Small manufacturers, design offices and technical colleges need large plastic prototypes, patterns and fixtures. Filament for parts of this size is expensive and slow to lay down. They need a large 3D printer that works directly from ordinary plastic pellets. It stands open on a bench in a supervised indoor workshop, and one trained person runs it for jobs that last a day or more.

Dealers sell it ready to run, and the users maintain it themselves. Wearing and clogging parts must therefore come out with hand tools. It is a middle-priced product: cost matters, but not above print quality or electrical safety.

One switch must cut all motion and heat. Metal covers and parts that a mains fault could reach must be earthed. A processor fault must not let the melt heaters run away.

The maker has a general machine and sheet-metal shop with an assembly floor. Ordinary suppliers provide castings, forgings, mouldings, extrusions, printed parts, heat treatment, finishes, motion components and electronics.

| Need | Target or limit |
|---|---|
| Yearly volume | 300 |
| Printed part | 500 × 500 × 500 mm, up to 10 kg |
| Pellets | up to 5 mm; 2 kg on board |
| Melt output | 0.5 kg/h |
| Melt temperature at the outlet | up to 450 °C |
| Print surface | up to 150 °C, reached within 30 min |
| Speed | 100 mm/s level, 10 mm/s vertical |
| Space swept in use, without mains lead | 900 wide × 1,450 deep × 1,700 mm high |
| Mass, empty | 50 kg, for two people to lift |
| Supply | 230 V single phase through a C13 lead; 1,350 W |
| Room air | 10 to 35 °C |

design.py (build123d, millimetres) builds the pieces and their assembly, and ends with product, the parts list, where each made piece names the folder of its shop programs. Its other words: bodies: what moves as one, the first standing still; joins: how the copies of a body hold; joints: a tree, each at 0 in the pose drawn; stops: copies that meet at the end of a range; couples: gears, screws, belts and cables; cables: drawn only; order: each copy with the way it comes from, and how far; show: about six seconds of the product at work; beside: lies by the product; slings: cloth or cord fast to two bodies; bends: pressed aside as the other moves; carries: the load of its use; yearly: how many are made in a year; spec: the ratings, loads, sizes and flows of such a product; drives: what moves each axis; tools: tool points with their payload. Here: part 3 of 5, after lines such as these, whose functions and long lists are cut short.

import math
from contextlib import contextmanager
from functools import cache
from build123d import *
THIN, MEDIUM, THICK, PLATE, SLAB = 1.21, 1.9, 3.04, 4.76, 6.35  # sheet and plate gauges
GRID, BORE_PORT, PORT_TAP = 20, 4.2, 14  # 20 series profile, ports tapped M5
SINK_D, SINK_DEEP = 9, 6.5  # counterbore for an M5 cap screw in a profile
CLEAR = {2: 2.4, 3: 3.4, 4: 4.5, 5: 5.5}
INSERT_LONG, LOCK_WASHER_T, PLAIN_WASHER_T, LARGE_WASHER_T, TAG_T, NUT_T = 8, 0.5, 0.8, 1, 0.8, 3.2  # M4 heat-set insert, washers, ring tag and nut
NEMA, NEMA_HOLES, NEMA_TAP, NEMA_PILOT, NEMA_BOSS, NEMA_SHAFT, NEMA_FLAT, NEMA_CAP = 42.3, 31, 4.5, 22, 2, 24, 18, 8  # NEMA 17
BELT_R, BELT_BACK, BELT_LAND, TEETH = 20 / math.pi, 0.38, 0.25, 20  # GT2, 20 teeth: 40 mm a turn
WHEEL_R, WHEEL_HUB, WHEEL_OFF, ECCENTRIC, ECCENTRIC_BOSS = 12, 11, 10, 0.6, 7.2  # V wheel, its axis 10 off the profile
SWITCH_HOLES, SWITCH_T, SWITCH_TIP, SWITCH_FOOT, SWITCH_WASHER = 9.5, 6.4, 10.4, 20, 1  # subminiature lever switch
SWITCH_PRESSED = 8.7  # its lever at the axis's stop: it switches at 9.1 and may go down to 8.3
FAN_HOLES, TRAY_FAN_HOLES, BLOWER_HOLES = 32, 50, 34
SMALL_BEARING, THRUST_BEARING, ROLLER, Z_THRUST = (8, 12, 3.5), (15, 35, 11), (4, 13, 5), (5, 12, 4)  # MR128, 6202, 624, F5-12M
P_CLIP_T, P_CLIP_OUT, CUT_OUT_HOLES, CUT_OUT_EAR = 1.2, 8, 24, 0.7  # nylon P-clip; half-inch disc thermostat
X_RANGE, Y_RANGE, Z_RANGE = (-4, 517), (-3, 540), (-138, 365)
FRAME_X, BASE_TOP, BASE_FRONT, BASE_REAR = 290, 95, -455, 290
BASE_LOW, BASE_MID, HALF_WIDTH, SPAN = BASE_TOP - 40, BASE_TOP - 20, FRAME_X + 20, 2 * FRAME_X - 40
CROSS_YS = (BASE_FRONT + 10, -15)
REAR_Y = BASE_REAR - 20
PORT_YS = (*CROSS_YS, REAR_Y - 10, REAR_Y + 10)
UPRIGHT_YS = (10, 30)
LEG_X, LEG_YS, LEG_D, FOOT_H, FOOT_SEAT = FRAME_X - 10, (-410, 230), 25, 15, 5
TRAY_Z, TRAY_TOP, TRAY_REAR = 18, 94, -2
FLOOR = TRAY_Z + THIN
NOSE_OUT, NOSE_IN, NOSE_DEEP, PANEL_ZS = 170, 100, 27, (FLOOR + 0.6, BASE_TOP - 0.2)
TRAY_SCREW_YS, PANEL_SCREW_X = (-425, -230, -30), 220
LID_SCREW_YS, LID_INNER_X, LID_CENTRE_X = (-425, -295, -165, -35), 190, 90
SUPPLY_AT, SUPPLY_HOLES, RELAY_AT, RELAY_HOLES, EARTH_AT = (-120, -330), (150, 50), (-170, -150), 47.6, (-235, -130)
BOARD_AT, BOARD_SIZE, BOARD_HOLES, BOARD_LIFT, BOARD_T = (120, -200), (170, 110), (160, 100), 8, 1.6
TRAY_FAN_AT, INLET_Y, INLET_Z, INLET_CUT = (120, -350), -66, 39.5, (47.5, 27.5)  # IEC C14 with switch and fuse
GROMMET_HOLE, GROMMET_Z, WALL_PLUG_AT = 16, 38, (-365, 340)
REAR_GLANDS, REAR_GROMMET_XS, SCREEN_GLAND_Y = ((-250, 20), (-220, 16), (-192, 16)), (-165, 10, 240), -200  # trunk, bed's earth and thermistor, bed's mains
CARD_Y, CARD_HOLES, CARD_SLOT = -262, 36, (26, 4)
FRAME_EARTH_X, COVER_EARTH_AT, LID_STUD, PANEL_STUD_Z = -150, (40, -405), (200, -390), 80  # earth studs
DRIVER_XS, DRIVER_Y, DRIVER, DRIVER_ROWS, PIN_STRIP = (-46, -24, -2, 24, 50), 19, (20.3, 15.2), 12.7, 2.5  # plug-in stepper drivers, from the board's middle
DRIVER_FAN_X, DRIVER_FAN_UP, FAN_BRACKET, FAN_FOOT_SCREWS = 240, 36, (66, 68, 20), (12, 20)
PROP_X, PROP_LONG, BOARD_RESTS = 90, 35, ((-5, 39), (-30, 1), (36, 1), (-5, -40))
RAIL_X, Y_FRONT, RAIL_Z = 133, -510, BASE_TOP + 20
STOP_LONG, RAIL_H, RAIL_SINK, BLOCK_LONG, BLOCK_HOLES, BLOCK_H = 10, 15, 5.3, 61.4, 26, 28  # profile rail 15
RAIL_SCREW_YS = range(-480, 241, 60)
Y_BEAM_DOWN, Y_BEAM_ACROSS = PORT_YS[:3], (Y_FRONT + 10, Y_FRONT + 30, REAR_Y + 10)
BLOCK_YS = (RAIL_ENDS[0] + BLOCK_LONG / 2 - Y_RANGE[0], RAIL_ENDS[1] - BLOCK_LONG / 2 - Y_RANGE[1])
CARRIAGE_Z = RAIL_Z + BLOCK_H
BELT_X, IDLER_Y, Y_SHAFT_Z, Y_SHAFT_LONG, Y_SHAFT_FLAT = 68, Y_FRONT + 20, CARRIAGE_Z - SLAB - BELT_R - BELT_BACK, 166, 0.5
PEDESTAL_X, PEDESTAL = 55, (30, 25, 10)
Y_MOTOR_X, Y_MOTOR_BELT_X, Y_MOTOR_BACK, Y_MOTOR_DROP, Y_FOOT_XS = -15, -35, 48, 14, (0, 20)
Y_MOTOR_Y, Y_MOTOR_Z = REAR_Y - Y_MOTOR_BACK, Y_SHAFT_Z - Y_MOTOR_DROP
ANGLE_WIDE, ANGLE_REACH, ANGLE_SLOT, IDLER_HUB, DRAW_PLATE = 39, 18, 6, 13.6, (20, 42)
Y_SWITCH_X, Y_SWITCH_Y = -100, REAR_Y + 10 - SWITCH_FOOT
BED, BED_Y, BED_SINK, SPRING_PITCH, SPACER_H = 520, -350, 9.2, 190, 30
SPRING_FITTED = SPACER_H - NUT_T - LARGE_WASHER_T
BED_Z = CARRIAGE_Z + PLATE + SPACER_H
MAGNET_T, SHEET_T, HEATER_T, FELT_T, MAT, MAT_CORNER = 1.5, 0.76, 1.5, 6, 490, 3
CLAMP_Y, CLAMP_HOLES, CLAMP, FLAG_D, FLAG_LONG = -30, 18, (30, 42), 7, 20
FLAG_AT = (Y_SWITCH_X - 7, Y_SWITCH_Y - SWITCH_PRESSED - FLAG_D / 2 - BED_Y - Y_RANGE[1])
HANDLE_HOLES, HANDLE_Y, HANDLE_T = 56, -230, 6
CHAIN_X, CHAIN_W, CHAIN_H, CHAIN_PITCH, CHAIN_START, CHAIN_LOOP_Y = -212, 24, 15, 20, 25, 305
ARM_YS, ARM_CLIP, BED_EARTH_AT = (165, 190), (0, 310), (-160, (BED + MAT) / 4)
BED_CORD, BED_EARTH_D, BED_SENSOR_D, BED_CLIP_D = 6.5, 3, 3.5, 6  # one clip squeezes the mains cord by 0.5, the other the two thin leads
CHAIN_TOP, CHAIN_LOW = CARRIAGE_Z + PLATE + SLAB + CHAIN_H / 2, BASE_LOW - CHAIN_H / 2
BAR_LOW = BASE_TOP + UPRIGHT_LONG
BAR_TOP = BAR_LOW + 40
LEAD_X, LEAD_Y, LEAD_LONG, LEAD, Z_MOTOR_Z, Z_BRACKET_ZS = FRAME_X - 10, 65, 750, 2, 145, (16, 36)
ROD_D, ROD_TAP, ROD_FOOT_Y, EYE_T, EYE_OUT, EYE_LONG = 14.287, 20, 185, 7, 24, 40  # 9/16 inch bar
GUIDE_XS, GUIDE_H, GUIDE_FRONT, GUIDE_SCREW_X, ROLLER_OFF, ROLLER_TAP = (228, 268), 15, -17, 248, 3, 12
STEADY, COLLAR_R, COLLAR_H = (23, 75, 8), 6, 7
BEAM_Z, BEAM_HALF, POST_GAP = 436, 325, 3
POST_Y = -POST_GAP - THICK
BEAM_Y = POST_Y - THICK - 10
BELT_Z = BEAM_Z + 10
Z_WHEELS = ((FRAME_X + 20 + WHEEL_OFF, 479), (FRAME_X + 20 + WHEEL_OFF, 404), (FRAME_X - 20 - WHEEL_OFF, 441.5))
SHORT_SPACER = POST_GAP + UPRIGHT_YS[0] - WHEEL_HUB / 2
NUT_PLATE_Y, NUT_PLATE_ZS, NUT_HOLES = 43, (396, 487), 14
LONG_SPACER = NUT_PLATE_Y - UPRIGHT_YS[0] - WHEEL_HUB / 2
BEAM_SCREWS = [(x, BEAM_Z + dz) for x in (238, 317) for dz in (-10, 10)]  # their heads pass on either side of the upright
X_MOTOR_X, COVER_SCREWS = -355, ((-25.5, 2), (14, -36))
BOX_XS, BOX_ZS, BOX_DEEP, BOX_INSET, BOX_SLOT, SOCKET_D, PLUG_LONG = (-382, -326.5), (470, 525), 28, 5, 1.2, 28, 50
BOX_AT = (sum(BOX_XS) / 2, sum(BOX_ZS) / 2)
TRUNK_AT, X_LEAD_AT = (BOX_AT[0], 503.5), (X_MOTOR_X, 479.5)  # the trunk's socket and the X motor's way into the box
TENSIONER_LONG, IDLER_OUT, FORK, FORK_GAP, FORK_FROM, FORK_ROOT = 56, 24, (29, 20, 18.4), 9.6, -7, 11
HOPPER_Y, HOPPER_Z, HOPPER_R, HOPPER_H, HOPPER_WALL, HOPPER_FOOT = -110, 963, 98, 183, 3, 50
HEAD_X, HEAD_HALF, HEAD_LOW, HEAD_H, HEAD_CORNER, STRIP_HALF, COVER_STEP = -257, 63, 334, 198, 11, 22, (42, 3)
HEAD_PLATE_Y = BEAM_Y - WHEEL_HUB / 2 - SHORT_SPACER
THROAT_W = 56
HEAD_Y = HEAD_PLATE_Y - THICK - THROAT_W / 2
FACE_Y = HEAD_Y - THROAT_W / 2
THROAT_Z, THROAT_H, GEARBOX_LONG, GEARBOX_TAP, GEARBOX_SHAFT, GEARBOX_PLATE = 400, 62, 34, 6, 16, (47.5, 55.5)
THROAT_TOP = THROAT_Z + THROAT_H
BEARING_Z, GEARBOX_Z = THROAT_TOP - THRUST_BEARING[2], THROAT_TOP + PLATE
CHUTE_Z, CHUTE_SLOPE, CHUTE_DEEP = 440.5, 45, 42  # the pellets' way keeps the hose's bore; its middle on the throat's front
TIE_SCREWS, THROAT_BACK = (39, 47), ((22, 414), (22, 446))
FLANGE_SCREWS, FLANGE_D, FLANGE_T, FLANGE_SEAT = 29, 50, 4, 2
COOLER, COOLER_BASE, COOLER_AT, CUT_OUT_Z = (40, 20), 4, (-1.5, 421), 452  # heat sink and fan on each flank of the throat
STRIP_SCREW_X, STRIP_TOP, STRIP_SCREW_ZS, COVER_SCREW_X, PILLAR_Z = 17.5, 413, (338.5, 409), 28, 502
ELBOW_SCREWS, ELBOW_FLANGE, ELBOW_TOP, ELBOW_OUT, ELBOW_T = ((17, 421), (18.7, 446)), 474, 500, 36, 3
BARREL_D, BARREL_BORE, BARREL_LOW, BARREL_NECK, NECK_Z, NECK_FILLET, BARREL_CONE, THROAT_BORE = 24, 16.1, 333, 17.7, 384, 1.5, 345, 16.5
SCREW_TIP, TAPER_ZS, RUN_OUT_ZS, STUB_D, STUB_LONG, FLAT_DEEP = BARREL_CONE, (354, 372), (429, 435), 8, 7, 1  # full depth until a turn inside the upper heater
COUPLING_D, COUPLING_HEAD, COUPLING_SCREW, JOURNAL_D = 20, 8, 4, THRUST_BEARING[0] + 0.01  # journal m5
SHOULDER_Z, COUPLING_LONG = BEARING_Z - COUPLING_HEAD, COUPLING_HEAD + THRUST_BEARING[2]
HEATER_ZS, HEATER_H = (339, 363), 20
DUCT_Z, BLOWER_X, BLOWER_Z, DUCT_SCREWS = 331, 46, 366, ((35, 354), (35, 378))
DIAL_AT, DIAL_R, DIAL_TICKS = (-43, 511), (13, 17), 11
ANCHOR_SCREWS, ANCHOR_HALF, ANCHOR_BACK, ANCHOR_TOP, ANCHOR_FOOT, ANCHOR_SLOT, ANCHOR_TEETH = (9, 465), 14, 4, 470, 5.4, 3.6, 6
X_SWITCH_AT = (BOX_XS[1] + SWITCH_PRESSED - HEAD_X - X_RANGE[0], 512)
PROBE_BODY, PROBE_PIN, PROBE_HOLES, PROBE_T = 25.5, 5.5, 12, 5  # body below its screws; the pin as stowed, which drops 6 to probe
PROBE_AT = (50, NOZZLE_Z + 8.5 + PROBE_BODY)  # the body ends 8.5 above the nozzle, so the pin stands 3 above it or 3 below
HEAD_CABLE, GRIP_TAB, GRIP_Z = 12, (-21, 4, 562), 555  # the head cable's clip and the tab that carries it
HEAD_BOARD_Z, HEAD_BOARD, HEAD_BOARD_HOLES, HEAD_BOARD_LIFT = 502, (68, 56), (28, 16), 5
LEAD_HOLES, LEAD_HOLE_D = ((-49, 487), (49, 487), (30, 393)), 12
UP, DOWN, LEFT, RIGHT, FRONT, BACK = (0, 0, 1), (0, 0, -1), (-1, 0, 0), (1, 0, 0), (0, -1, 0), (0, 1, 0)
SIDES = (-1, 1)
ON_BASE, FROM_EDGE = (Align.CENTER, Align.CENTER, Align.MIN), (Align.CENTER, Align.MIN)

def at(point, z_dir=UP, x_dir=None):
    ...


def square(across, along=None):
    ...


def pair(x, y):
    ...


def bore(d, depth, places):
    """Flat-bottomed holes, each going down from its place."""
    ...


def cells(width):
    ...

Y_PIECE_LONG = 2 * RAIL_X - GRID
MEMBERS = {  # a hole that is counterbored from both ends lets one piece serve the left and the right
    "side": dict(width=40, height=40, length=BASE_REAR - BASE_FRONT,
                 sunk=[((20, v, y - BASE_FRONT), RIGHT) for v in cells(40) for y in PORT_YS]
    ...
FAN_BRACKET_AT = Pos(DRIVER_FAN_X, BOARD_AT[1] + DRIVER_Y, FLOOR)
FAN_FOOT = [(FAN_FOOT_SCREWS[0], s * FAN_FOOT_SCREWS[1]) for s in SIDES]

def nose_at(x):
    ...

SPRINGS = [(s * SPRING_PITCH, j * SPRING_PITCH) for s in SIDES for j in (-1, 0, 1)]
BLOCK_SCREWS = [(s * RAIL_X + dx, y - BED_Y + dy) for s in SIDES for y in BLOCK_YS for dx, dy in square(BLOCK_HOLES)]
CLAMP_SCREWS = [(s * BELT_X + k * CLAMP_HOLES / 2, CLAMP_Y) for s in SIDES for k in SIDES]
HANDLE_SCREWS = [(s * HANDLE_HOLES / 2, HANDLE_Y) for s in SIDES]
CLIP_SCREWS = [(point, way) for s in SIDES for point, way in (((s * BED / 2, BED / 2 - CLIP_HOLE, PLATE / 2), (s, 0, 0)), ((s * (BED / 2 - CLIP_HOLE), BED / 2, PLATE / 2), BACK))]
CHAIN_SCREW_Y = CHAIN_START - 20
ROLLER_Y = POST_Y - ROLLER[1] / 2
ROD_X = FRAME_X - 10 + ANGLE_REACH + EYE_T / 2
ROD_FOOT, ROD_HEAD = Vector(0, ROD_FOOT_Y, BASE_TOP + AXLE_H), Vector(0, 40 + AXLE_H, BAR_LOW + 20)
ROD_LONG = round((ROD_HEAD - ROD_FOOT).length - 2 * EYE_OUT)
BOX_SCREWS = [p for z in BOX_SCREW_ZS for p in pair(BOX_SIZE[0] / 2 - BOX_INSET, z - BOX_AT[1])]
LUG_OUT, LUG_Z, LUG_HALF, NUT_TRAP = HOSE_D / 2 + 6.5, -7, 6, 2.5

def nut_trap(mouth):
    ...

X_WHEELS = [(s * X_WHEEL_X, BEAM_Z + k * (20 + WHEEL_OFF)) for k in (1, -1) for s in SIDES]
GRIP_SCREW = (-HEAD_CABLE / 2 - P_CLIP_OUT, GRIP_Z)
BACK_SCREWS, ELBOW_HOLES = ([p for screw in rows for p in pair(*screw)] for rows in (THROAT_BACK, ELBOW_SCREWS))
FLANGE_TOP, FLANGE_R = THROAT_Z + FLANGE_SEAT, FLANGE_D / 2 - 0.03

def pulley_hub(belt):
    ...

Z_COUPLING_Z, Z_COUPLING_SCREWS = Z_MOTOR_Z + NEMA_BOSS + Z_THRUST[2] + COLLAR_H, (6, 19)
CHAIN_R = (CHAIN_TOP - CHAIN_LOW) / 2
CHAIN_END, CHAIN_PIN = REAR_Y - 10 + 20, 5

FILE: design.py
def make_chain():
    """Cable carrier in the plane x = 0: side plates and cross bars, link by link."""
    top, bend = CHAIN_LOOP_Y - CHAIN_START, math.pi * CHAIN_R
    total = top + bend + CHAIN_LOOP_Y - CHAIN_END

    def station(s):
        turn = min(max(s - top, 0), bend) / CHAIN_R
        y = CHAIN_START + min(s, top) + CHAIN_R * math.sin(turn) - max(s - top - bend, 0)
        return Location((0, y, CHAIN_LOW + CHAIN_R * (1 + math.cos(turn))), (-math.degrees(turn), 0, 0))

    count = round(total / CHAIN_PITCH)
    with BuildPart() as chain:
        for s in SIDES:
            with BuildSketch(Plane.YZ.offset(s * (CHAIN_W / 2 - 0.6))):
                with Locations((CHAIN_LOOP_Y - 300, CHAIN_LOW + CHAIN_R)):
                    SlotCenterToCenter(600, 2 * CHAIN_R + CHAIN_H - 1)
                    SlotCenterToCenter(600, 2 * CHAIN_R - CHAIN_H + 1, mode=Mode.SUBTRACT)
                with Locations((CHAIN_START, 0), (CHAIN_END, CHAIN_LOW + CHAIN_R - 400)):
                    Rectangle(800, 400, align=(Align.MAX, Align.MIN), mode=Mode.SUBTRACT)
            extrude(amount=-s * 2.4)
        links = [station((k + 0.5) * total / count) for k in range(count)]
        with Locations(*[link * Pos(0, 0, s * (CHAIN_H / 2 - 1)) for link in links for s in SIDES]):
            Box(CHAIN_W - 0.4, 9, 2)
        with Locations(*[link * Pos(s * (CHAIN_W / 2 - 1), 0, 0) for link in links for s in SIDES]):
            Cylinder(4.5, 2, rotation=(0, 90, 0))
        with Locations(station(CHAIN_PIN), station(total - CHAIN_PIN)):
            Cylinder(2.4, CHAIN_W, rotation=(0, 90, 0), mode=Mode.SUBTRACT)
    return chain.part


def make_chain_end():
    """Origin at its screw; the chain leaves toward +y."""
    with BuildPart() as end:
        with Locations((0, 6, 0)):
            Box(CHAIN_W, 28, CHAIN_H, align=ON_BASE)
        with Locations((0, 6, 2)):
            Box(CHAIN_W - 6, 28, CHAIN_H, align=ON_BASE, mode=Mode.SUBTRACT)
        with Locations(*[(s * 8.1, 20, CHAIN_H / 2) for s in SIDES]):  # cheeks with the first link's pins
            Box(1.6, 20, 10)
        with Locations(*[(s * 9, 14, CHAIN_H / 2) for s in SIDES]):
            Box(1, 8, 10)
        with Locations(*[(s * 9.1, 20 + CHAIN_PIN, CHAIN_H / 2) for s in SIDES]):
            Cylinder(2.25, 1.2, rotation=(0, 90, 0))
        bore(CLEAR[4], 2, [Pos(0, 0, 2)])
    return end.part


# ================================================================ putting it together
PLACES, BODIES, JOINS, ORDER, PROFILES, NAMED = {}, {}, [], [], [], {}
OPEN_STEPS = [ORDER]
CAP, BUTTON, SUNK, SET, HEXAGON = "Cap screw", "Button screw", "Countersunk screw", "Set screw", "Hexagon screw"  # hexagon heads behind the lead screws, for a spanner from the side
STANDARDS = {CAP: "ISO4762", BUTTON: "ISO7380", SUNK: "ISO10642", SET: "ISO4026", HEXAGON: "ISO4017"}


def xyz(vector):
    return [round(v, 4) + 0 for v in Vector(vector)]


def step(copies, way=UP, travel=60, **how):
    moved = {"from": xyz(way), "travel": travel} if OPEN_STEPS[-1] and not how else {}
    OPEN_STEPS[-1].append({"put": copies, **moved, **how})
    return copies


@contextmanager
def aside(name, way=UP, travel=60):
    """What is put inside this block is built on the bench first, and then goes in as one."""
    OPEN_STEPS.append([])
    yield
    ORDER.append({"group": name, "steps": OPEN_STEPS.pop()})
    step(["@" + name], way, travel)


def join(how, copies, to):
    JOINS.extend([copy, to, how] for copy in copies)


def outward(place):
    return place.z_axis.direction


def slot_nut(d, face, way):
    """Adds a nut to the groove that opens at face."""
    for body, place, size, nuts in PROFILES:
        x, y, z = (place.inverse() * Pos(Vector(face) - Vector(way) * 3)).position
        if abs(x) < size["width"] / 2 and abs(y) < size["height"] / 2 and 0 < z < size["length"]:
            nuts.append(body.copy(f"Slot nut M{d}", at(face, tuple(way), outward(place))))

class Body:
    """What moves as one."""

    def __init__(self, name):
        self.name, self.copies = name, BODIES.setdefault(name, [])

    def copy(self, piece, place):
        PLACES.setdefault(piece, []).append(place)
        self.copies.append(f"{piece}-{len(PLACES[piece])}")
        return self.copies[-1]

    def put(self, piece, places, way=UP, travel=60, **how):
        return step([self.copy(piece, place) for place in places], way, travel, **how)

    def one(self, piece, place, way=UP, travel=60, **how):
        return self.put(piece, [place], way, travel, **how)[0]

    def profile(self, piece, kind, place, way=UP, travel=60):
        """A length of profile; the nuts that later screws need are slid in from its end beforehand."""
        size, nuts = MEMBERS[kind], []
        with aside(f"{piece.lower()} {len(PLACES.get(piece, [])) + 1}", way, travel):
            copy = self.one(piece, place)
            step(nuts, outward(place), size["length"] + 10)
        PROFILES.append((self, place, size, nuts))
        return copy

    def screws(self, kind, d, length, points, way=UP, slot=None):
        """Heads at points. With slot, each passes that much material and goes into a nut in the profile behind."""
        for point in points if slot else ():
            slot_nut(d, Vector(point) - Vector(way) * slot, way)
        return self.put(f"{kind} M{d}x{length}", [at(point, tuple(way)) for point in points], way, length + 4)

    def washered(self, kind, length, points, way=UP):
        """M4 screws with washers, which lie on the work at points."""
        self.nuts("Washer M4", points, way)
        return self.screws(kind, 4, length, [Vector(point) + Vector(way) * PLAIN_WASHER_T for point in points], way)

    def earth_stud(self, place, wall, length, *layers):
        """A screw through a wall whose inner face is left bare at place. Each layer of tags, at the angles given, has a nut to itself. Gives the tags' places."""
        inward, z, tags = tuple(outward(place)), LOCK_WASHER_T, []
        self.screws(BUTTON, 4, length, spots(place, [(0, 0)], -wall), -outward(place))
        self.nuts("Toothed washer", [place.position], inward)
        for turns in layers:
            for turn in turns:
                tags.append(place * Pos(0, 0, z) * Rot(0, 0, turn))
                self.one("Earth tag", tags[-1], inward, 15)
                z += TAG_T
            self.nuts("Nut M4", spots(place, [(0, 0)], z), inward)
            z += NUT_T
        return tags

    def tapping(self, length, points, way):
        return self.put(f"Tapping screw 2.9x{length}", [at(point, tuple(way)) for point in points], way, length + 4)

    def nuts(self, piece, points, way=UP):
        return self.put(piece, [at(point, tuple(way)) for point in points], way, 12)

    def motor(self, kind, place, rotor, shaft_place=None):
        """A stepper, put on against its flange; gives its case and its shaft."""
        parts = [self.copy(f"{kind} caps", place), self.copy(f"{kind} stator", place), rotor.copy(f"{kind} shaft", shaft_place or place)]
        step(parts, -outward(place), 30)
        return parts[::2]

    def rings(self, outer, inner, place, other, way, travel=20):
        """A bearing, wheel or idler: its outer part on this body and its inner part on the other."""
        return step([self.copy(outer, place), other.copy(inner, place)], way, travel)

    def pulley(self, piece, place, belt, flat, way, travel):
        """Its set screw bears on the shaft's flat, so far from the axis."""
        copy, length = self.one(piece, place, way, travel), 2 * int((8 - flat) / 2)
        self.screws(SET, 3, length, [(place * Pos(flat + length, 0, pulley_hub(belt))).position], place.x_axis.direction)
        return copy

    def switch(self, place):
        lever = step([self.copy("Switch", place), self.copy("Switch lever", place)], outward(place), 15)[1]
        self.nuts("Switch washer", spots(place, pair(SWITCH_HOLES / 2, 0), SWITCH_T), tuple(outward(place)))
        self.screws(CAP, 2, 10, spots(place, pair(SWITCH_HOLES / 2, 0), SWITCH_T + SWITCH_WASHER), outward(place))
        return lever

    def switch_on_plate(self, place, kind):
        self.one("Switch plate", place, outward(place), 15)
        self.screws(kind, 4, 8, spots(place, [(0, -SWITCH_FOOT)], THICK), outward(place), THICK)
        return self.switch(place * Pos(0, 0, THICK))

    def gland(self, d, points, way):
        self.put(f"Gland M{d}", [at(point, way) for point in points], way, 12)
        self.nuts(f"Gland nut M{d}", [Vector(point) - Vector(way) * THIN for point in points], tuple(-Vector(way)))

    def hose_clamp(self, mouth):
        self.one("Nut M3", nut_trap(mouth), BACK, 6)
        self.screws(CAP, 3, 12, spots(mouth, [(LUG_OUT, -LUG_HALF)], LUG_Z), FRONT)


def spots(place, points, z=0):
    return [(place * Pos(x, y, z)).position for x, y in points]


frame, bed, beam, head = Body("frame"), Body("bed"), Body("beam"), Body("head")
JOINTS, COUPLES, STOPS, BENDS = [], [], [], []


def rotor(name, on, point, axis):
    JOINTS.append({"name": name, "type": "hinge", "on": on.name, "moves": name, "at": xyz(point), "axis": xyz(axis)})
    return Body(name)


def slide(name, on, moves, point, axis, travel):
    JOINTS.append({"name": name, "type": "slide", "on": on.name, "moves": moves.name, "at": xyz(point), "axis": xyz(axis), "range": list(travel)})


def couple(follower, driver, between, **how):
    COUPLES.append({"follows": follower.name, "drive": getattr(driver, "name", driver), "between": between, **how})


def stop(joint, value, between):
    STOPS.append({"joint": joint, "at": value, "between": between})


slide("y", frame, bed, (0, BED_Y, CARRIAGE_Z), BACK, Y_RANGE)
slide("z", frame, beam, (0, UPRIGHT_YS[0], BEAM_Z), UP, Z_RANGE)
slide("x", beam, head, (HEAD_X, BEAM_Y, BEAM_Z), RIGHT, X_RANGE)
BELT_RATIO = 360 / (2 * TEETH)
TRAY, BOARD = Pos(0, 0, TRAY_Z), Pos(*BOARD_AT, FLOOR + BOARD_LIFT)
INLET = at((-HALF_WIDTH - THIN, INLET_Y, INLET_Z), LEFT, FRONT)
DRIVER_FAN = FAN_BRACKET_AT * at((0, 0, DRIVER_FAN_UP), LEFT)
CARD = at((HALF_WIDTH, CARD_Y, GROMMET_Z), RIGHT)


def build_base():
    frame.profile("Side member", "side", at((-FRAME_X, BASE_FRONT, BASE_MID), BACK, LEFT))
    for y in CROSS_YS:
        frame.profile("Cross member", "cross", at((-SPAN / 2, y, BASE_MID), RIGHT, UP))
    frame.profile("Rear member", "rear", at((-SPAN / 2, REAR_Y, BASE_MID), RIGHT, UP))
    frame.profile("Side member", "side", at((FRAME_X, BASE_FRONT, BASE_MID), BACK, RIGHT), RIGHT)
    for s in SIDES:
        frame.screws(CAP, 5, 45, [(s * (HALF_WIDTH - SINK_DEEP), y, BASE_MID + v) for y in PORT_YS for v in cells(40)], (s, 0, 0))
    NAMED["frame tag"], = frame.earth_stud(at((FRAME_EARTH_X, CROSS_YS[1] - GRID / 2, BASE_MID), FRONT, LEFT), GRID, 30, [0])
    props = pair(PROP_X, CROSS_YS[0])
    for point in spots(Pos(), props, BASE_LOW):
        slot_nut(4, point, DOWN)
    frame.nuts("Washer M4", spots(Pos(), props, BASE_LOW), DOWN)
    frame.put("Tray prop", [Pos(x, y, BASE_LOW - PLAIN_WASHER_T) for x, y in props], DOWN, 12)
    with aside("electronics tray", DOWN, 90):
        tray = frame.one("Tray", TRAY)
        frame.one("Power supply", Pos(*SUPPLY_AT, FLOOR))
        frame.washered(BUTTON, 6, spots(TRAY * Pos(SUPPLY_AT), square(*SUPPLY_HOLES)), DOWN)
        frame.one("Bed relay", Pos(*RELAY_AT, FLOOR))
        ears = pair(RELAY_HOLES / 2, 0)
        frame.screws(BUTTON, 4, 10, spots(TRAY * Pos(RELAY_AT), ears), DOWN)
        frame.put("Nut M4", [Pos(p) for p in spots(Pos(*RELAY_AT, FLOOR), ears, 3)], UP, 25)
        NAMED["tray tags"] = frame.earth_stud(Pos(*EARTH_AT, FLOOR), THIN, 12, [150], [80, 25])  # the inlet's; the bed's and the frame's
        NAMED["cover earths"] = frame.earth_stud(Pos(*COVER_EARTH_AT, FLOOR), THIN, 10, [180, 0, 120, 250])  # the three lids' and the front panel's
        join("glue", frame.put("Board rest", [at(p, DOWN) for p in spots(BOARD, BOARD_RESTS, -BOARD_LIFT)]), tray)
        frame.put("Standoff", [Pos(p) for p in spots(BOARD, square(*BOARD_HOLES), -BOARD_LIFT)])
        frame.screws(BUTTON, 3, 5, spots(BOARD, square(*BOARD_HOLES), -BOARD_LIFT - THIN), DOWN)
        with aside("controller with drivers"):
            controller = frame.one("Controller board", BOARD)
            join("solder", frame.put("Stepper driver", [BOARD * Pos(x, DRIVER_Y, BOARD_T) for x in DRIVER_XS], UP, 10), controller)
        frame.screws(BUTTON, 3, 5, spots(BOARD, square(*BOARD_HOLES), BOARD_T))
        fan = Pos(*TRAY_FAN_AT, FLOOR)
        frame.one("Tray fan", fan)
        frame.screws(BUTTON, 4, 30, spots(fan, square(TRAY_FAN_HOLES), -THIN), DOWN)
        frame.nuts("Nut M4", spots(fan, square(TRAY_FAN_HOLES), 25))
        with aside("driver fan with bracket"):
            frame.one("Fan bracket", FAN_BRACKET_AT)
            frame.one("Tray fan", DRIVER_FAN, LEFT, 20)
            frame.screws(BUTTON, 4, 30, spots(DRIVER_FAN, square(TRAY_FAN_HOLES), -THIN), RIGHT)
            frame.nuts("Nut M4", spots(DRIVER_FAN, square(TRAY_FAN_HOLES), 25), LEFT)
        frame.screws(BUTTON, 4, 8, spots(FAN_BRACKET_AT, FAN_FOOT, -THIN), DOWN)
        frame.nuts("Nut M4", spots(FAN_BRACKET_AT, FAN_FOOT, THIN))
        NAMED["inlet"] = frame.one("Mains inlet", INLET, LEFT, 30)
        join("snap", [NAMED["inlet"]], tray)
        join("snap", frame.put("Grommet", [at((x, TRAY_REAR - THIN, GROMMET_Z), BACK) for x in REAR_GROMMET_XS], BACK, 10), tray)
        for x, d in REAR_GLANDS:
            frame.gland(d, [(x, TRAY_REAR, GROMMET_Z)], BACK)
        frame.gland(16, [(HALF_WIDTH + THIN, SCREEN_GLAND_Y, GROMMET_Z)], RIGHT)
        frame.one("Card socket", CARD, LEFT, 15)
        frame.screws(BUTTON, 3, 6, spots(CARD, pair(CARD_HOLES / 2, 0), THIN), RIGHT)
    frame.screws(BUTTON, 4, 6, spots(TRAY, props), DOWN)
    for s in SIDES:
        frame.screws(BUTTON, 4, 6, [(s * (HALF_WIDTH + THIN), y, BASE_MID - 10) for y in TRAY_SCREW_YS], (s, 0, 0), THIN)
    legs = [(s * LEG_X, y) for s in SIDES for y in LEG_YS]
    frame.put("Leg", [Pos(x, y, FOOT_H) for x, y in legs], DOWN)
    frame.put("Foot", [Pos(x, y, FOOT_H) for x, y in legs], DOWN)
    frame.screws(BUTTON, 5, 50, [(x, y, FOOT_H - FOOT_SEAT) for x, y in legs], DOWN, BASE_LOW - FOOT_H + FOOT_SEAT)
    NAMED["cover tags"] = []
    for s, side in zip(SIDES, ("left", "right")):
        with aside(f"{side} lid with stud"):
            frame.one("Side lid", at((0, 0, BASE_TOP + THIN / 2), (0, 0, s), (s, 0, 0)))
            NAMED["cover tags"] += frame.earth_stud(at((s * LID_STUD[0], LID_STUD[1], BASE_TOP), DOWN, (-s, 0, 0)), THIN, 8, [0])
    with aside("centre lid with stud"):
        frame.one("Centre lid", Pos(0, 0, BASE_TOP))
        NAMED["cover tags"] += frame.earth_stud(at((0, LID_STUD[1], BASE_TOP), DOWN, BACK), THIN, 8, [0])
    half = [(FRAME_X + 10, y) for y in LID_SCREW_YS] + [(x, y) for x in (LID_INNER_X, LID_CENTRE_X) for y in CROSS_YS]
    frame.screws(BUTTON, 4, 6, [(s * x, y, BASE_TOP + THIN) for s in SIDES for x, y in half], UP, THIN)
    with aside("front panel with stud", FRONT):
        frame.one("Front panel", at((0, nose_at(NOSE_IN), sum(PANEL_ZS) / 2), BACK))
        NAMED["cover tags"] += frame.earth_stud(at((0, nose_at(NOSE_IN) + THIN, PANEL_STUD_Z), BACK, DOWN), THIN, 8, [0])
    frame.screws(BUTTON, 4, 6, [(s * PANEL_SCREW_X, BASE_FRONT - THIN, BASE_MID + v) for s in SIDES for v in cells(40)], FRONT, THIN)


Y_MOTOR = at((Y_MOTOR_X, Y_MOTOR_Y, Y_MOTOR_Z), LEFT, FRONT)
Y_SWITCH = at((Y_SWITCH_X, Y_SWITCH_Y, RAIL_Z), UP, LEFT)


def build_y_axis():
    level = BASE_TOP + 10
    with aside("y frame"):
        frame.profile("Y beam", "y beam", at((-RAIL_X, Y_FRONT, level), BACK, LEFT))
        for y in (IDLER_Y, REAR_Y):
            frame.profile("Y cross piece", "y piece", at((-Y_PIECE_LONG / 2, y, level), RIGHT, BACK))
        frame.profile("Y beam", "y beam", at((RAIL_X, Y_FRONT, level), BACK, LEFT), RIGHT)
        for s in SIDES:
            frame.screws(CAP, 5, 25, [(s * (RAIL_X + 10 - SINK_DEEP), y, level) for y in Y_BEAM_ACROSS], (s, 0, 0))
    frame.screws(CAP, 5, 18, [(s * RAIL_X, y, RAIL_Z - SINK_DEEP) for s in SIDES for y in Y_BEAM_DOWN], UP, GRID - SINK_DEEP)
    ends = (Y_FRONT + STOP_LONG / 2, BASE_REAR - STOP_LONG / 2)
    for s in SIDES:
        x = s * RAIL_X
        blocks = step([frame.copy("Rail", Pos(x, 0, RAIL_Z)), *[bed.copy("Rail block", Pos(x, y, RAIL_Z)) for y in BLOCK_YS]])[1:]
        for covered in (False, True):
            ys = [y for y in RAIL_SCREW_YS if any(abs(y - centre) < BLOCK_LONG / 2 + 4 for centre in BLOCK_YS) == covered]
            frame.screws(CAP, 4, 14, [(x, y, RAIL_Z + RAIL_H - RAIL_SINK) for y in ys], UP, RAIL_H - RAIL_SINK)
        ORDER[-1]["aside"] = {block: [0, 75, 0] for block in blocks}
        buffers = frame.put("Rail stop", [Pos(x, y, RAIL_Z) for y in ends])
        frame.screws(BUTTON, 4, 20, [(x, y, RAIL_Z + RAIL_H) for y in ends], UP, RAIL_H)
    for value, block, buffer in zip(Y_RANGE, blocks, buffers):
        stop("y", value, [block, buffer])
    motor, shaft = rotor("y motor", frame, Y_MOTOR.position, LEFT), rotor("y shaft", frame, (0, REAR_Y, Y_SHAFT_Z), LEFT)
    on_shaft = lambda x, way, x_dir=UP: at((x, REAR_Y, Y_SHAFT_Z), way, x_dir)
    NAMED["y pulleys"], NAMED["y belts"] = [], []
    with aside("y drive"):  # the endless belt goes over the cross shaft before the bearing blocks do
        frame.one("Y motor bracket", at((Y_MOTOR_X - THICK, Y_MOTOR_Y, Y_MOTOR_Z), RIGHT, BACK))
        NAMED["y"] = frame.motor("Long motor", Y_MOTOR, motor)
        frame.screws(BUTTON, 3, 6, spots(Y_MOTOR, square(NEMA_HOLES), THICK), LEFT)
        small = motor.pulley("Motor pulley", at((Y_MOTOR_BELT_X, Y_MOTOR_Y, Y_MOTOR_Z), LEFT, FRONT), 6, 2, LEFT, 25)
        shaft.one("Cross shaft", on_shaft(-Y_SHAFT_LONG / 2, RIGHT))
        large = shaft.pulley("Shaft pulley", on_shaft(Y_MOTOR_BELT_X, LEFT), 6, 4 - Y_SHAFT_FLAT, LEFT, 70)
        short = frame.one("Motor belt", at((Y_MOTOR_BELT_X, Y_MOTOR_Y, Y_MOTOR_Z), RIGHT, (0, Y_MOTOR_BACK, Y_MOTOR_DROP)), in_place="threaded")
        for s, side in zip(SIDES, ("left", "right")):
            face = on_shaft(s * (PEDESTAL_X + PEDESTAL[2] / 2), (s, 0, 0), (0, s, 0))
            with aside(f"{side} block with bearing", (s, 0, 0), 40):
                block = frame.one("Bearing block", face)
                join("press", frame.rings("Small bearing outer", "Small bearing inner", face * Pos(0, 0, -SMALL_BEARING[2]), shaft, (s, 0, 0))[:1], block)
            NAMED["y pulleys"].append(shaft.pulley("Bed pulley", on_shaft(s * BELT_X, (-s, 0, 0)), 10, 4 - Y_SHAFT_FLAT, (s, 0, 0), 30))
    frame.screws(BUTTON, 4, 30, [(s * PEDESTAL_X, REAR_Y + v, RAIL_Z + PEDESTAL[1]) for s in SIDES for v in cells(40)], UP, PEDESTAL[1])
    frame.screws(BUTTON, 4, 8, [(x, REAR_Y + 10, RAIL_Z + THICK) for x in Y_FOOT_XS], UP, THICK)
    couple(motor, shaft, [small, large], belt=short)
    for s, side, pulley in zip(SIDES, ("left", "right"), NAMED["y pulleys"]):
        face, eye, way = s * (BELT_X - IDLER_HUB / 2), s * (BELT_X + IDLER_HUB / 2 + EYE_T / 2), (s, 0, 0)
        foot, idler = at((face, IDLER_Y, RAIL_Z), UP, way), rotor(f"{side} y idler", frame, (s * BELT_X, IDLER_Y, Y_SHAFT_Z), LEFT)
        with aside(f"{side} idler with bracket"):
            frame.one("Angle bracket", foot)
            frame.screws(BUTTON, 5, 35, [(face - s * THICK, IDLER_Y, Y_SHAFT_Z)], (-s, 0, 0))
            wheel = idler.rings("Bed idler", "Bed idler hub", at((s * BELT_X, IDLER_Y, Y_SHAFT_Z), way), frame, way, 30)[0]
            frame.one("Eye bolt", at((eye, IDLER_Y, Y_SHAFT_Z), FRONT), way, 20)
            frame.nuts("Lock nut M5", [(eye + s * EYE_T / 2, IDLER_Y, Y_SHAFT_Z)], way)
        frame.screws(BUTTON, 5, 8, spots(foot, [(-ANGLE_REACH, v) for v in cells(40)], THICK), UP, THICK)
        frame.one("Draw plate", at((eye, Y_FRONT, level), FRONT), FRONT, 30)
        frame.screws(BUTTON, 5, 8, [(eye, Y_FRONT - THICK, level)], FRONT, THICK)
        frame.put("Lock nut M5", [at((eye, Y_FRONT - THICK, Y_SHAFT_Z), FRONT)], FRONT, 25)  # tensions the belt, before the bracket's screws are tightened
        NAMED["y belts"].append((s, idler, wheel, pulley, shaft))
    NAMED["y switch"] = frame.switch_on_plate(Y_SWITCH, BUTTON)


CARRIAGE, BED_PLATE = Pos(0, BED_Y, CARRIAGE_Z), Pos(0, BED_Y, BED_Z)
BED_TAG, ARM_TOP = BED_PLATE * at((*BED_EARTH_AT, -LOCK_WASHER_T), DOWN, LEFT), CARRIAGE * Pos(CHAIN_X, 0, PLATE + SLAB)
ARM_LEAD_TAG = BED_TAG * Pos(0, 0, TAG_T) * Rot(0, 0, 180)  # its lead earths the carriage and the chain arm
BED_CLIPS = [ARM_TOP * Pos(*ARM_CLIP, z) * Rot(0, 0, turn) * Pos(-BED_CLIP_D / 2 - P_CLIP_OUT, 0) for z, turn in ((0, 0), (2 * P_CLIP_T, 180))]  # thin leads, mains cord


def build_bed():
    with aside("carriage"):
        bed.one("Carriage", CARRIAGE)
        pads = bed.put("Belt pad", [CARRIAGE * Pos(s * BELT_X, CLAMP_Y, -SLAB) for s in SIDES], DOWN)
        bed.one("Flag spacer", CARRIAGE * Pos(*FLAG_AT, -FLAG_LONG), DOWN)
        BENDS.append([NAMED["y switch"], *bed.screws(CAP, 4, 25, spots(CARRIAGE, [FLAG_AT], -FLAG_LONG), DOWN)])
        bed.one("Handle", CARRIAGE * Pos(0, HANDLE_Y, PLATE))
        bed.screws(BUTTON, 4, 10, spots(CARRIAGE, HANDLE_SCREWS, PLATE + HANDLE_T))
        bed.one("Chain arm", CARRIAGE * Pos(CHAIN_X, 0, PLATE))
        bed.washered(BUTTON, 12, spots(ARM_TOP, [(0, ARM_YS[1])]))
        bed.nuts("Toothed washer", spots(CARRIAGE, [(CHAIN_X, ARM_YS[0])]), DOWN)  # the other screw earths both, which are left bare under its toothed washers
        NAMED["arm tag"], = bed.earth_stud(ARM_TOP * Pos(0, ARM_YS[0]), PLATE + SLAB + LOCK_WASHER_T, 20, [0])
        for clip in BED_CLIPS:
            bed.one("Small P-clip", clip, UP, 15)
        bed.screws(BUTTON, 4, 10, spots(ARM_TOP, [ARM_CLIP], 4 * P_CLIP_T))
    bed.washered(CAP, 10, spots(CARRIAGE, BLOCK_SCREWS, PLATE))
    for s, idler, wheel, pulley, shaft in NAMED["y belts"]:
        belt = frame.one("Bed belt", at((s * BELT_X, IDLER_Y, Y_SHAFT_Z), RIGHT, BACK), in_place="threaded")
        bed.one("Belt cap", CARRIAGE * Pos(s * BELT_X, CLAMP_Y, -SLAB - BELT_BACK - BELT_LAND - PLATE), path=[[0, 0, -2], [-40 * s, 0, 0]])
        couple(idler, shaft, [wheel, pulley], belt=belt)
    bed.screws(CAP, 3, 16, spots(CARRIAGE, CLAMP_SCREWS, PLATE))
    couple(shaft, "y", [pulley, pads[1]], ratio=BELT_RATIO, belt=belt)
    bed.one("Bed spacer", CARRIAGE * Pos(0, 0, PLATE))
    bed.put("Bed spring", [Pos(p) for p in spots(CARRIAGE, SPRINGS, PLATE)])
    bed.nuts("Large washer M4", spots(CARRIAGE, SPRINGS, PLATE + SPRING_FITTED))
    with aside("heated plate"):
        plate = bed.one("Bed plate", BED_PLATE)
        heater = bed.one("Bed heater", BED_PLATE * Pos(0, 0, -HEATER_T), DOWN)
        join("glue", [plate, bed.one("Bed felt", BED_PLATE * Pos(0, 0, -HEATER_T - FELT_T), DOWN)], heater)
        for s, turn in ((1, 0), (-1, 90)):
            bed.one("Corner clip", BED_PLATE * Pos(s * BED / 2, BED / 2) * Rot(0, 0, turn), BACK)
        for point, way in CLIP_SCREWS:
            bed.screws(BUTTON, 3, 6, [BED_PLATE.position + Vector(point) + Vector(way) * THIN], way)
        bed.screws(SUNK, 4, 12, spots(BED_PLATE, [BED_EARTH_AT], PLATE))
        bed.nuts("Toothed washer", spots(BED_PLATE, [BED_EARTH_AT]), DOWN)
        for tag in (BED_TAG, ARM_LEAD_TAG):
            bed.one("Earth tag", tag, DOWN, 15)
        bed.nuts("Nut M4", spots(BED_TAG, [(0, 0)], 2 * TAG_T), DOWN)
        bed.screws(SUNK, 4, 50, spots(BED_PLATE, SPRINGS, PLATE))
        bed.put("Nut M4", [at(p, DOWN) for p in spots(BED_PLATE, SPRINGS)], DOWN, 50)
    bed.screws(SUNK, 4, 40, spots(BED_PLATE, [(0, 0)], PLATE))
    bed.nuts("Washer M4", spots(CARRIAGE, SPRINGS), DOWN)
    bed.nuts("Hand wheel", spots(CARRIAGE, SPRINGS, -PLAIN_WASHER_T), DOWN)
    magnet = bed.one("Bed magnet", BED_PLATE * Pos(0, 0, PLATE))
    join("glue", [magnet], plate)
    join("magnet", [bed.one("Build sheet", BED_PLATE * Pos(0, 0, PLATE + MAGNET_T))], magnet)
    ends = Pos(CHAIN_X, CHAIN_SCREW_Y, CHAIN_TOP - CHAIN_H / 2), at((CHAIN_X, REAR_Y - 10, BASE_LOW), DOWN, LEFT)
    chain = frame.one("Drag chain", Pos(CHAIN_X), in_place="threaded")
    join("snap", [body.one("Chain end", end, FRONT, 12) for body, end in zip((bed, frame), ends)], chain)
    bed.screws(BUTTON, 4, 6, spots(ends[0], [(0, 0)], 2))
    frame.screws(BUTTON, 4, 6, spots(ends[1], [(0, 0)], 2), DOWN, 2)


Z_MOTORS = {s: at((s * LEAD_X, LEAD_Y, Z_MOTOR_Z), UP, (0, -s, 0)) for s in SIDES}
Z_SWITCH = at((-LEAD_X, 40, NUT_PLATE_ZS[0] + Z_RANGE[0] - SWITCH_PRESSED), BACK, LEFT)
Z_SCREWS = {s: rotor(f"{side} z screw", frame, (s * LEAD_X, LEAD_Y, Z_MOTOR_Z), UP) for s, side in zip(SIDES, ("left", "right"))}


def z_stop(s, z):
    collar = frame.one("Stop collar", at((s * (FRAME_X + 10), 40, z), BACK), BACK, 10)
    frame.screws(BUTTON, 5, 12, [(s * (FRAME_X + 10), 40 + COLLAR_H, z)], BACK, COLLAR_H)
    return collar


def build_uprights():
    for s, side in zip(SIDES, ("left", "right")):
        with aside(f"{side} upright with motor"):
            NAMED["upright", s] = frame.profile("Upright", "upright", Pos(s * FRAME_X, 20, BASE_TOP))
            shelf = Pos(s * LEAD_X, LEAD_Y, Z_MOTOR_Z)
            frame.one("Z motor bracket", shelf, BACK)
            frame.screws(HEXAGON, 4, 8, [(s * LEAD_X, 40 + THICK, Z_MOTOR_Z + z) for z in Z_BRACKET_ZS], BACK, THICK)
            NAMED["z", s] = frame.motor("Motor", Z_MOTORS[s], Z_SCREWS[s], at(shelf.position, UP, BACK))
            frame.screws(BUTTON, 3, 6, spots(shelf, square(NEMA_HOLES), THICK))
            frame.rings("Z thrust bearing seat", "Z thrust bearing washer", shelf * Pos(0, 0, NEMA_BOSS), Z_SCREWS[s], UP, 30)  # keeps the beam's weight off the motor's own bearings
            Z_SCREWS[s].one("Thrust spacer", shelf * Pos(0, 0, NEMA_BOSS + Z_THRUST[2]), UP, 30)
            Z_SCREWS[s].one("Z coupling", at((s * LEAD_X, LEAD_Y, Z_COUPLING_Z), UP, BACK))
            Z_SCREWS[s].screws(SET, 4, 6, [(s * LEAD_X, LEAD_Y + 8, Z_COUPLING_Z + Z_COUPLING_SCREWS[0])], BACK)
            NAMED["low stop"] = z_stop(s, NUT_PLATE_ZS[0] + Z_RANGE[0] - COLLAR_R)
            if s < 0:
                NAMED["z switch"] = frame.switch_on_plate(Z_SWITCH, HEXAGON)
        frame.screws(CAP, 5, 45, [(s * FRAME_X + u, y, BASE_LOW + SINK_DEEP) for u in cells(40) for y in UPRIGHT_YS], DOWN)


AXIS, HEAD_FACE = Pos(HEAD_X, HEAD_Y), at((HEAD_X, FACE_Y, 0), FRONT)
HEAD_PLATE = at((HEAD_X, HEAD_PLATE_Y, 0), FRONT)
HEAD_BOARD_AT = at((HEAD_X, HEAD_PLATE_Y + HEAD_BOARD_LIFT, HEAD_BOARD_Z), BACK, LEFT)
GEAR_MOTOR, DIAL = AXIS * at((0, 0, GEARBOX_Z), DOWN), HEAD_FACE * Pos(DIAL_AT)
X_SWITCH = at((HEAD_X + X_SWITCH_AT[0], HEAD_PLATE_Y, X_SWITCH_AT[1]), BACK, DOWN)
ELBOW = Pos(HEAD_X, FACE_Y, CHUTE_Z)
CUT_OUTS = {s: AXIS * at((s * THROAT_W / 2, 0, CUT_OUT_Z), (s, 0, 0)) for s in SIDES}
HEAD_CLIP = at((HEAD_X, HEAD_PLATE_Y, GRIP_Z), BACK, LEFT)


def build_extruder():
    auger, level = rotor("extruder", head, (HEAD_X, HEAD_Y, SHOULDER_Z), UP), lambda z: AXIS * Pos(0, 0, z)
    head.one("Throat", level(THROAT_Z))
    with aside("screw with bearing", UP, 125):
        coupling = auger.one("Coupling", level(SHOULDER_Z))
        join("press", head.rings("Thrust bearing outer", "Thrust bearing inner", level(BEARING_Z), auger, UP, 25)[1:], coupling)
        auger.one("Extruder screw", level(SHOULDER_Z), DOWN, 20)
        auger.screws(SET, 4, 6, spots(AXIS, [(STUB_D / 2 - FLAT_DEEP + 6, 0)], SHOULDER_Z + COUPLING_SCREW), RIGHT)
    with aside("geared motor with plate"):
        head.one("Gearbox plate", level(THROAT_TOP))
        parts = step([head.copy("Geared motor case", GEAR_MOTOR), head.copy("Geared motor stator", GEAR_MOTOR * Pos(0, 0, -GEARBOX_LONG)), auger.copy("Geared motor shaft", GEAR_MOTOR)])
        NAMED["extruder"] = parts[::2]
        head.screws(CAP, 3, 10, spots(AXIS, square(NEMA_HOLES), THROAT_TOP), DOWN)
    head.screws(CAP, 4, 12, spots(AXIS, square(*TIE_SCREWS), GEARBOX_Z))
    with aside("barrel with heaters", DOWN, 70):
        barrel = head.one("Barrel", level(FLANGE_TOP))
        for z in HEATER_ZS[::-1]:
            join("clamp", [head.one("Band heater", level(z), DOWN, 60)], barrel)
            head.screws(CAP, 3, 10, spots(AXIS, [(5, -20)], z + HEATER_H / 2), RIGHT)
    for turn, way in ((0, RIGHT), (180, LEFT)):
        head.one("Heat shield", level(FLANGE_TOP - FLANGE_T) * Rot(0, 0, turn), way, 30)
    head.screws(CAP, 4, 12, spots(AXIS, square(FLANGE_SCREWS), FLANGE_TOP - FLANGE_T - THIN), DOWN)
    head.one("Nozzle", level(BARREL_LOW), DOWN, 20)
    for s in SIDES:
        way = (s, 0, 0)
        head.one("Thermal cut-out", CUT_OUTS[s], way, 20)
        head.screws(BUTTON, 3, 5, spots(CUT_OUTS[s], pair(CUT_OUT_HOLES / 2, 0), CUT_OUT_EAR), way)
        flank = AXIS * at((s * THROAT_W / 2, *COOLER_AT), way)
        head.one("Heat sink", flank, way, 20)  # on heat-conducting paste
        head.one("Throat fan", flank * Pos(0, 0, COOLER[1]), way, 20)
        head.screws(BUTTON, 3, 35, spots(flank, square(FAN_HOLES), COOLER[1] + 10), way)


def v_wheel(name, on, centre, travel, eccentric_toward):
    """A wheel with the spacer between it and its plate, which lies toward the front."""
    foot = Vector(centre) - Vector(0, WHEEL_HUB / 2 + SHORT_SPACER, 0)
    on.one("Eccentric spacer" if eccentric_toward else "Wheel spacer", at(foot, BACK, eccentric_toward), BACK, travel)
    body = rotor(name, on, centre, BACK)
    return body, body.rings("V wheel", "V wheel hub", at(centre, BACK), on, BACK, travel)[0]

def build_head():
    build_extruder()
    with aside("head plate with wheels", BACK):
        NAMED["head plate"] = head.one("Head plate", HEAD_PLATE)
        join("press", head.put("Cable bush", [at(p, BACK) for p in spots(HEAD_PLATE, LEAD_HOLES)], BACK, 8), NAMED["head plate"])  # their ribs grip the holes
        NAMED["x wheels"] = [v_wheel(f"x wheel {k + 1}", head, (HEAD_X + x, BEAM_Y, z), 20, RIGHT if z < BEAM_Z else None) for k, (x, z) in enumerate(X_WHEELS)]
        head.screws(BUTTON, 5, 30, [(HEAD_X + x, BEAM_Y + WHEEL_HUB / 2, z) for x, z in X_WHEELS], BACK)
        head.nuts("Washer M5", spots(HEAD_PLATE, X_WHEELS[2:], THICK), FRONT)
        head.nuts("Lock nut M5", spots(HEAD_PLATE, X_WHEELS[:2], THICK) + spots(HEAD_PLATE, X_WHEELS[2:], THICK + 1), FRONT)
    head.screws(BUTTON, 4, 10, spots(HEAD_PLATE, BACK_SCREWS), BACK)
    for s, duct in zip(SIDES, ("Left duct", "Right duct")):
        with aside(f"{duct.lower()} with blower", FRONT, 70):
            head.one(duct, AXIS * Pos(0, 0, DUCT_Z))
            blower = AXIS * at((s * BLOWER_X, 0, BLOWER_Z), (s, 0, 0), (0, s, 0))
            head.one("Blower", blower, (s, 0, 0), 20)
            head.tapping(16, spots(blower, pair(BLOWER_HOLES / 2, BLOWER_HOLES / 2), 10), (s, 0, 0))
    head.tapping(9.5, spots(HEAD_PLATE, [p for screw in DUCT_SCREWS for p in pair(*screw)]), BACK)
    pillars = pair(COVER_SCREW_X, PILLAR_Z)
    head.put("Cover pillar", [HEAD_PLATE * Pos(x, z, THICK) for x, z in pillars], FRONT, 70)
    head.screws(BUTTON, 3, 10, spots(HEAD_PLATE, pillars), BACK)
    with aside("belt anchor", BACK, 30):
        anchor = Pos(HEAD_X, BEAM_Y, BELT_Z + BELT_R)
        NAMED["anchor"] = head.one("Belt anchor", anchor)
        head.put("X belt end", [anchor, anchor * Rot(0, 0, 180)], in_place="threaded")
    head.screws(BUTTON, 3, 20, [(HEAD_X + x, BEAM_Y + ANCHOR_BACK, z) for x, z in pair(*ANCHOR_SCREWS)], BACK)
    head.one("P-clip", HEAD_CLIP, BACK, 20)
    head.screws(BUTTON, 4, 12, spots(HEAD_PLATE, [GRIP_SCREW], -2 * P_CLIP_T), BACK)
    head.nuts("Lock nut M4", spots(HEAD_PLATE, [GRIP_SCREW], THICK), FRONT)
    NAMED["x switch"] = head.switch(X_SWITCH)
    probe = at((HEAD_X + PROBE_AT[0], HEAD_PLATE_Y, PROBE_AT[1]), BACK, LEFT)
    head.one("Bed probe", probe, BACK, 20)
    head.screws(BUTTON, 3, 8, spots(probe, pair(PROBE_HOLES / 2, 0), PROBE_T), BACK)
    head.put("Board spacer", [at(p, BACK) for p in spots(HEAD_BOARD_AT, square(*HEAD_BOARD_HOLES), -HEAD_BOARD_LIFT)], BACK, 20)
    head.one("Head board", HEAD_BOARD_AT, BACK, 20)
    head.screws(BUTTON, 3, 10, spots(HEAD_BOARD_AT, square(*HEAD_BOARD_HOLES), BOARD_T), BACK)
    NAMED["elbow"] = head.one("Elbow", ELBOW, FRONT)
    head.screws(BUTTON, 3, 8, spots(HEAD_FACE, ELBOW_HOLES, ELBOW_T), FRONT)
    skin = HEAD_FACE * Pos(0, 0, THIN)
    with aside("centre cover with bar", FRONT):
        head.one("Centre cover", skin)
        head.one("Cover bar", HEAD_FACE * Pos(0, STRIP_SCREW_ZS[0]), BACK, 10)
        head.screws(BUTTON, 3, 5, spots(skin, pair(STRIP_SCREW_X, STRIP_SCREW_ZS[0])), FRONT)
    head.screws(BUTTON, 3, 6, spots(skin, pair(STRIP_SCREW_X, STRIP_SCREW_ZS[1])), FRONT)
    with aside("left cover with dial", LEFT):
        head.one("Left cover", skin)
        dial = rotor("dial", head, DIAL.position, FRONT)
        JOINTS[-1].update(range=[-135, 135], holds_by=step([head.copy("Potentiometer", DIAL), dial.copy("Dial shaft", DIAL)], BACK, 20))
        head.one("Dial nut", DIAL * Pos(0, 0, THIN), FRONT, 20)
        join("press", [dial.one("Dial knob", DIAL, FRONT, 15)], dial.copies[0])
    head.one("Right cover", skin, RIGHT)
    head.screws(BUTTON, 3, 5, spots(skin, pair(COVER_SCREW_X, STRIP_SCREW_ZS[0])), FRONT)
    head.screws(BUTTON, 3, 6, spots(skin, pillars), FRONT)


POSTS, POST_FACE = at((0, -POST_GAP, 0), FRONT), at((0, POST_Y, 0), FRONT)
X_MOTOR, BOX = POSTS * Pos(X_MOTOR_X, BELT_Z), POST_FACE * Pos(BOX_AT)
TAB_Z, X_IDLER_X = NUT_PLATE_ZS[1] + THICK, BEAM_HALF + IDLER_OUT


def build_beam():
    rail = beam.profile("X beam", "x beam", at((-BEAM_HALF, BEAM_Y, BEAM_Z), RIGHT, DOWN))
    with aside("print head", LEFT, 150):
        build_head()
    for body, wheel in NAMED["x wheels"]:
        couple(body, "x", [wheel, rail], friction=True)
    for s, side in zip(SIDES, ("Left", "Right")):
        wheels = [(s * x, z) for x, z in Z_WHEELS]
        beam.one("Beam packer", at((0, POST_Y - THICK / 2, BEAM_Z), (0, -s, 0), (s, 0, 0)), BACK, 10)
        with aside(f"{side.lower()} post with wheels", BACK):
            NAMED["post", s] = beam.one(f"{side} post", POSTS)
            beam.screws(BUTTON, 5, 60, spots(POST_FACE, wheels), FRONT)
            for k, (x, z) in enumerate(wheels):
                body, wheel = v_wheel(f"{side.lower()} z wheel {k + 1}", beam, (x, UPRIGHT_YS[0], z), 65, UP if k == 2 else None)
                couple(body, "z", [wheel, NAMED["upright", s]], friction=True)
            beam.put("Long spacer", [at((x, NUT_PLATE_Y - LONG_SPACER, z), BACK) for x, z in wheels], BACK, 45)
            with aside(f"{side.lower()} nut plate with nut", BACK, 20):
                NAMED["nut plate", s] = beam.one(f"{side} nut plate", at((0, NUT_PLATE_Y, 0), FRONT))
                NAMED["lead nut", s] = beam.one("Lead nut", Pos(s * LEAD_X, LEAD_Y, TAB_Z), DOWN, 20)
                beam.screws(CAP, 3, 8, [(s * LEAD_X + dx, LEAD_Y + dy, TAB_Z - 3.5) for dx, dy in square(NUT_HOLES)], DOWN)
            beam.nuts("Washer M5", [(x, NUT_PLATE_Y + THICK, z) for x, z in wheels[2:]], BACK)
            beam.nuts("Lock nut M5", [(x, NUT_PLATE_Y + THICK + washer, z) for (x, z), washer in zip(wheels, (0, 0, 1))], BACK)
        beam.screws(BUTTON, 5, 10, spots(POSTS, [(s * x, z) for x, z in BEAM_SCREWS]), BACK, 2 * THICK)
    motor, idler = rotor("x motor", beam, X_MOTOR.position, BACK), rotor("x idler", beam, (X_IDLER_X, BEAM_Y, BELT_Z), BACK)
    NAMED["x"] = beam.motor("Motor", X_MOTOR * Rot(0, 0, 180), motor, at(X_MOTOR.position, FRONT, UP))
    beam.screws(BUTTON, 3, 6, spots(X_MOTOR, square(NEMA_HOLES), THICK), FRONT)
    pulley = motor.pulley("Motor pulley", at((X_MOTOR_X, BEAM_Y, BELT_Z), FRONT, UP), 6, 2, FRONT, 25)
    tensioner = beam.one("Tensioner", at((BEAM_HALF, BEAM_Y, BELT_Z), FRONT), FRONT, 40)
    beam.one(f"{BUTTON} M5x16", at((BEAM_HALF + 5, BEAM_Y, BELT_Z), RIGHT), path=[[26, 0, 0], [0, 30, 0]])
    with aside("fork with idler", BACK, 30):
        beam.one("Idler fork", Pos(X_IDLER_X, BEAM_Y, BELT_Z))
        wheel = idler.rings("X idler", "X idler hub", at((X_IDLER_X, BEAM_Y, BELT_Z), BACK), beam, UP, 25)[0]
        beam.screws(BUTTON, 5, 20, [(X_IDLER_X, BEAM_Y + FORK[1] / 2, BELT_Z)], BACK)
    beam.one("Thumb screw", at((BEAM_HALF + TENSIONER_LONG, BEAM_Y, BELT_Z), RIGHT), RIGHT, 25)
    belt = beam.one("X belt", at((X_MOTOR_X, BEAM_Y, BELT_Z), FRONT), in_place="threaded")
    couple(motor, "x", [pulley, NAMED["anchor"]], ratio=BELT_RATIO, belt=belt)
    couple(idler, motor, [wheel, pulley], belt=belt)
    cover = beam.one("Pulley cover", X_MOTOR * Pos(0, 0, THICK), FRONT, 30)
    beam.tapping(9.5, spots(X_MOTOR, COVER_SCREWS), BACK)
    for value, buffer in zip(X_RANGE, (cover, tensioner)):
        stop("x", value, [NAMED["head plate"], buffer])
    join("press", [beam.one("Cable bush", POST_FACE * Pos(X_LEAD_AT), FRONT, 8)], NAMED["post", -1])  # its ribs grip the hole
    beam.one("Trunk connector", POST_FACE * Pos(TRUNK_AT), FRONT, PLUG_LONG + 5)
    beam.one("Connector nut", at((TRUNK_AT[0], -POST_GAP, TRUNK_AT[1]), BACK), BACK, PLUG_LONG + 5)
    BENDS.append([NAMED["x switch"], beam.one("Junction box", BOX, FRONT, 35)])
    beam.screws(BUTTON, 3, 30, spots(BOX, BOX_SCREWS, BOX_DEEP - 1), FRONT)


def build_gantry():
    with aside("beam with head", UP, 520):
        build_beam()
    BENDS.append([NAMED["z switch"], NAMED["nut plate", -1]])
    top_stop = [z_stop(s, NUT_PLATE_ZS[1] + Z_RANGE[1] + COLLAR_R) for s in SIDES][1]
    for value, collar in zip(Z_RANGE, (NAMED["low stop"], top_stop)):
        stop("z", value, [NAMED["nut plate", 1], collar])
    frame.profile("Crossbar", "crossbar", at((-HALF_WIDTH, 20, BAR_LOW + 20), RIGHT, DOWN), BACK)
    frame.screws(CAP, 5, 45, [(s * (FRAME_X + 10), y, BAR_TOP - SINK_DEEP) for s in SIDES for y in UPRIGHT_YS])
    for s, side in zip(SIDES, ("left", "right")):
        way, x = (s, 0, 0), s * (ROD_X - EYE_T / 2)
        for kind, foot in ((BUTTON, at((x, ROD_FOOT_Y, BASE_TOP), UP, way)), (HEXAGON, at((x, 40, BAR_LOW + 20), BACK, way))):
            frame.one("Angle bracket", foot, outward(foot), 30)
            frame.screws(kind, 5, 8, spots(foot, [(-ANGLE_REACH, v) for v in cells(40)], THICK), outward(foot), THICK)
        eyes, along = [end + Vector(s * ROD_X, 0, 0) for end in (ROD_FOOT, ROD_HEAD)], (ROD_HEAD - ROD_FOOT).normalized()
        with aside(f"{side} tie rod with eyes", way, 30):
            start = eyes[0] + along * EYE_OUT
            frame.one("Tie rod", at(start, tuple(along)))
            for eye, end, out in zip(eyes, (start, start + along * ROD_LONG), (-along, along)):
                frame.nuts("Nut M5", [end], out)
                frame.one("Eye bolt", at(eye, tuple(-out)), out, 30)
        frame.screws(BUTTON, 5, 18, [eye + Vector(s * EYE_T / 2, 0, 0) for eye in eyes], way)
        frame.nuts("Lock nut M5", [eye - Vector(s * (EYE_T / 2 + THICK), 0, 0) for eye in eyes], (-s, 0, 0))
        screw, top = Z_SCREWS[s], Pos(s * LEAD_X, LEAD_Y, BAR_TOP + STEADY[2])
        with aside(f"{side} lead screw with steady", UP, LEAD_LONG):  # pressed together on the bench, then wound down through the nut into the coupling
            spindle = screw.one("Lead screw", Pos(s * LEAD_X, LEAD_Y, Z_COUPLING_Z + 13))
            with aside(f"{side} steady with bearing"):
                steady = frame.one("Screw steady", top)
                outer, inner = frame.rings("Small bearing outer", "Small bearing inner", top * Pos(0, 0, -SMALL_BEARING[2]), screw, UP)
                join("press", [outer], steady)
            join("press", [inner], spindle)  # only a push fit on the screw's turned end; its balls keep it in place
        couple(screw, "z", [spindle, NAMED["lead nut", s]], ratio=-360 / LEAD, unit=True)
        frame.screws(BUTTON, 5, 60, [(s * LEAD_X, y, BAR_TOP + STEADY[2]) for y in UPRIGHT_YS])
        screw.screws(SET, 4, 4, [(s * LEAD_X, LEAD_Y + 8, Z_COUPLING_Z + Z_COUPLING_SCREWS[1])], BACK)
        axle = at((s * GUIDE_XS[1], ROLLER_Y, BAR_TOP + GUIDE_H / 2), way)
        roller = rotor(f"{side} roller", frame, axle.position, RIGHT)
        with aside(f"{side} guide with roller", (-s, 0, 0), 30):
            frame.one("Post guide", at((s * GUIDE_SCREW_X, 0, BAR_TOP + GUIDE_H / 2), (0, 0, s), way))
            frame.one("Roller spacer", axle, way, 10)
            wheel = roller.rings("Roller outer", "Roller inner", axle * Pos(0, 0, ROLLER_OFF), frame, way)[0]
            frame.screws(CAP, 4, 16, spots(axle, [(0, 0)], ROLLER_OFF + ROLLER[2]), way)
        frame.screws(BUTTON, 5, 20, [(s * GUIDE_SCREW_X, y, BAR_TOP + GUIDE_H) for y in UPRIGHT_YS], UP, GUIDE_H)
        couple(roller, "z", [wheel, NAMED["post", s]], friction=True)


HOPPER = Pos(0, HOPPER_Y, HOPPER_Z)
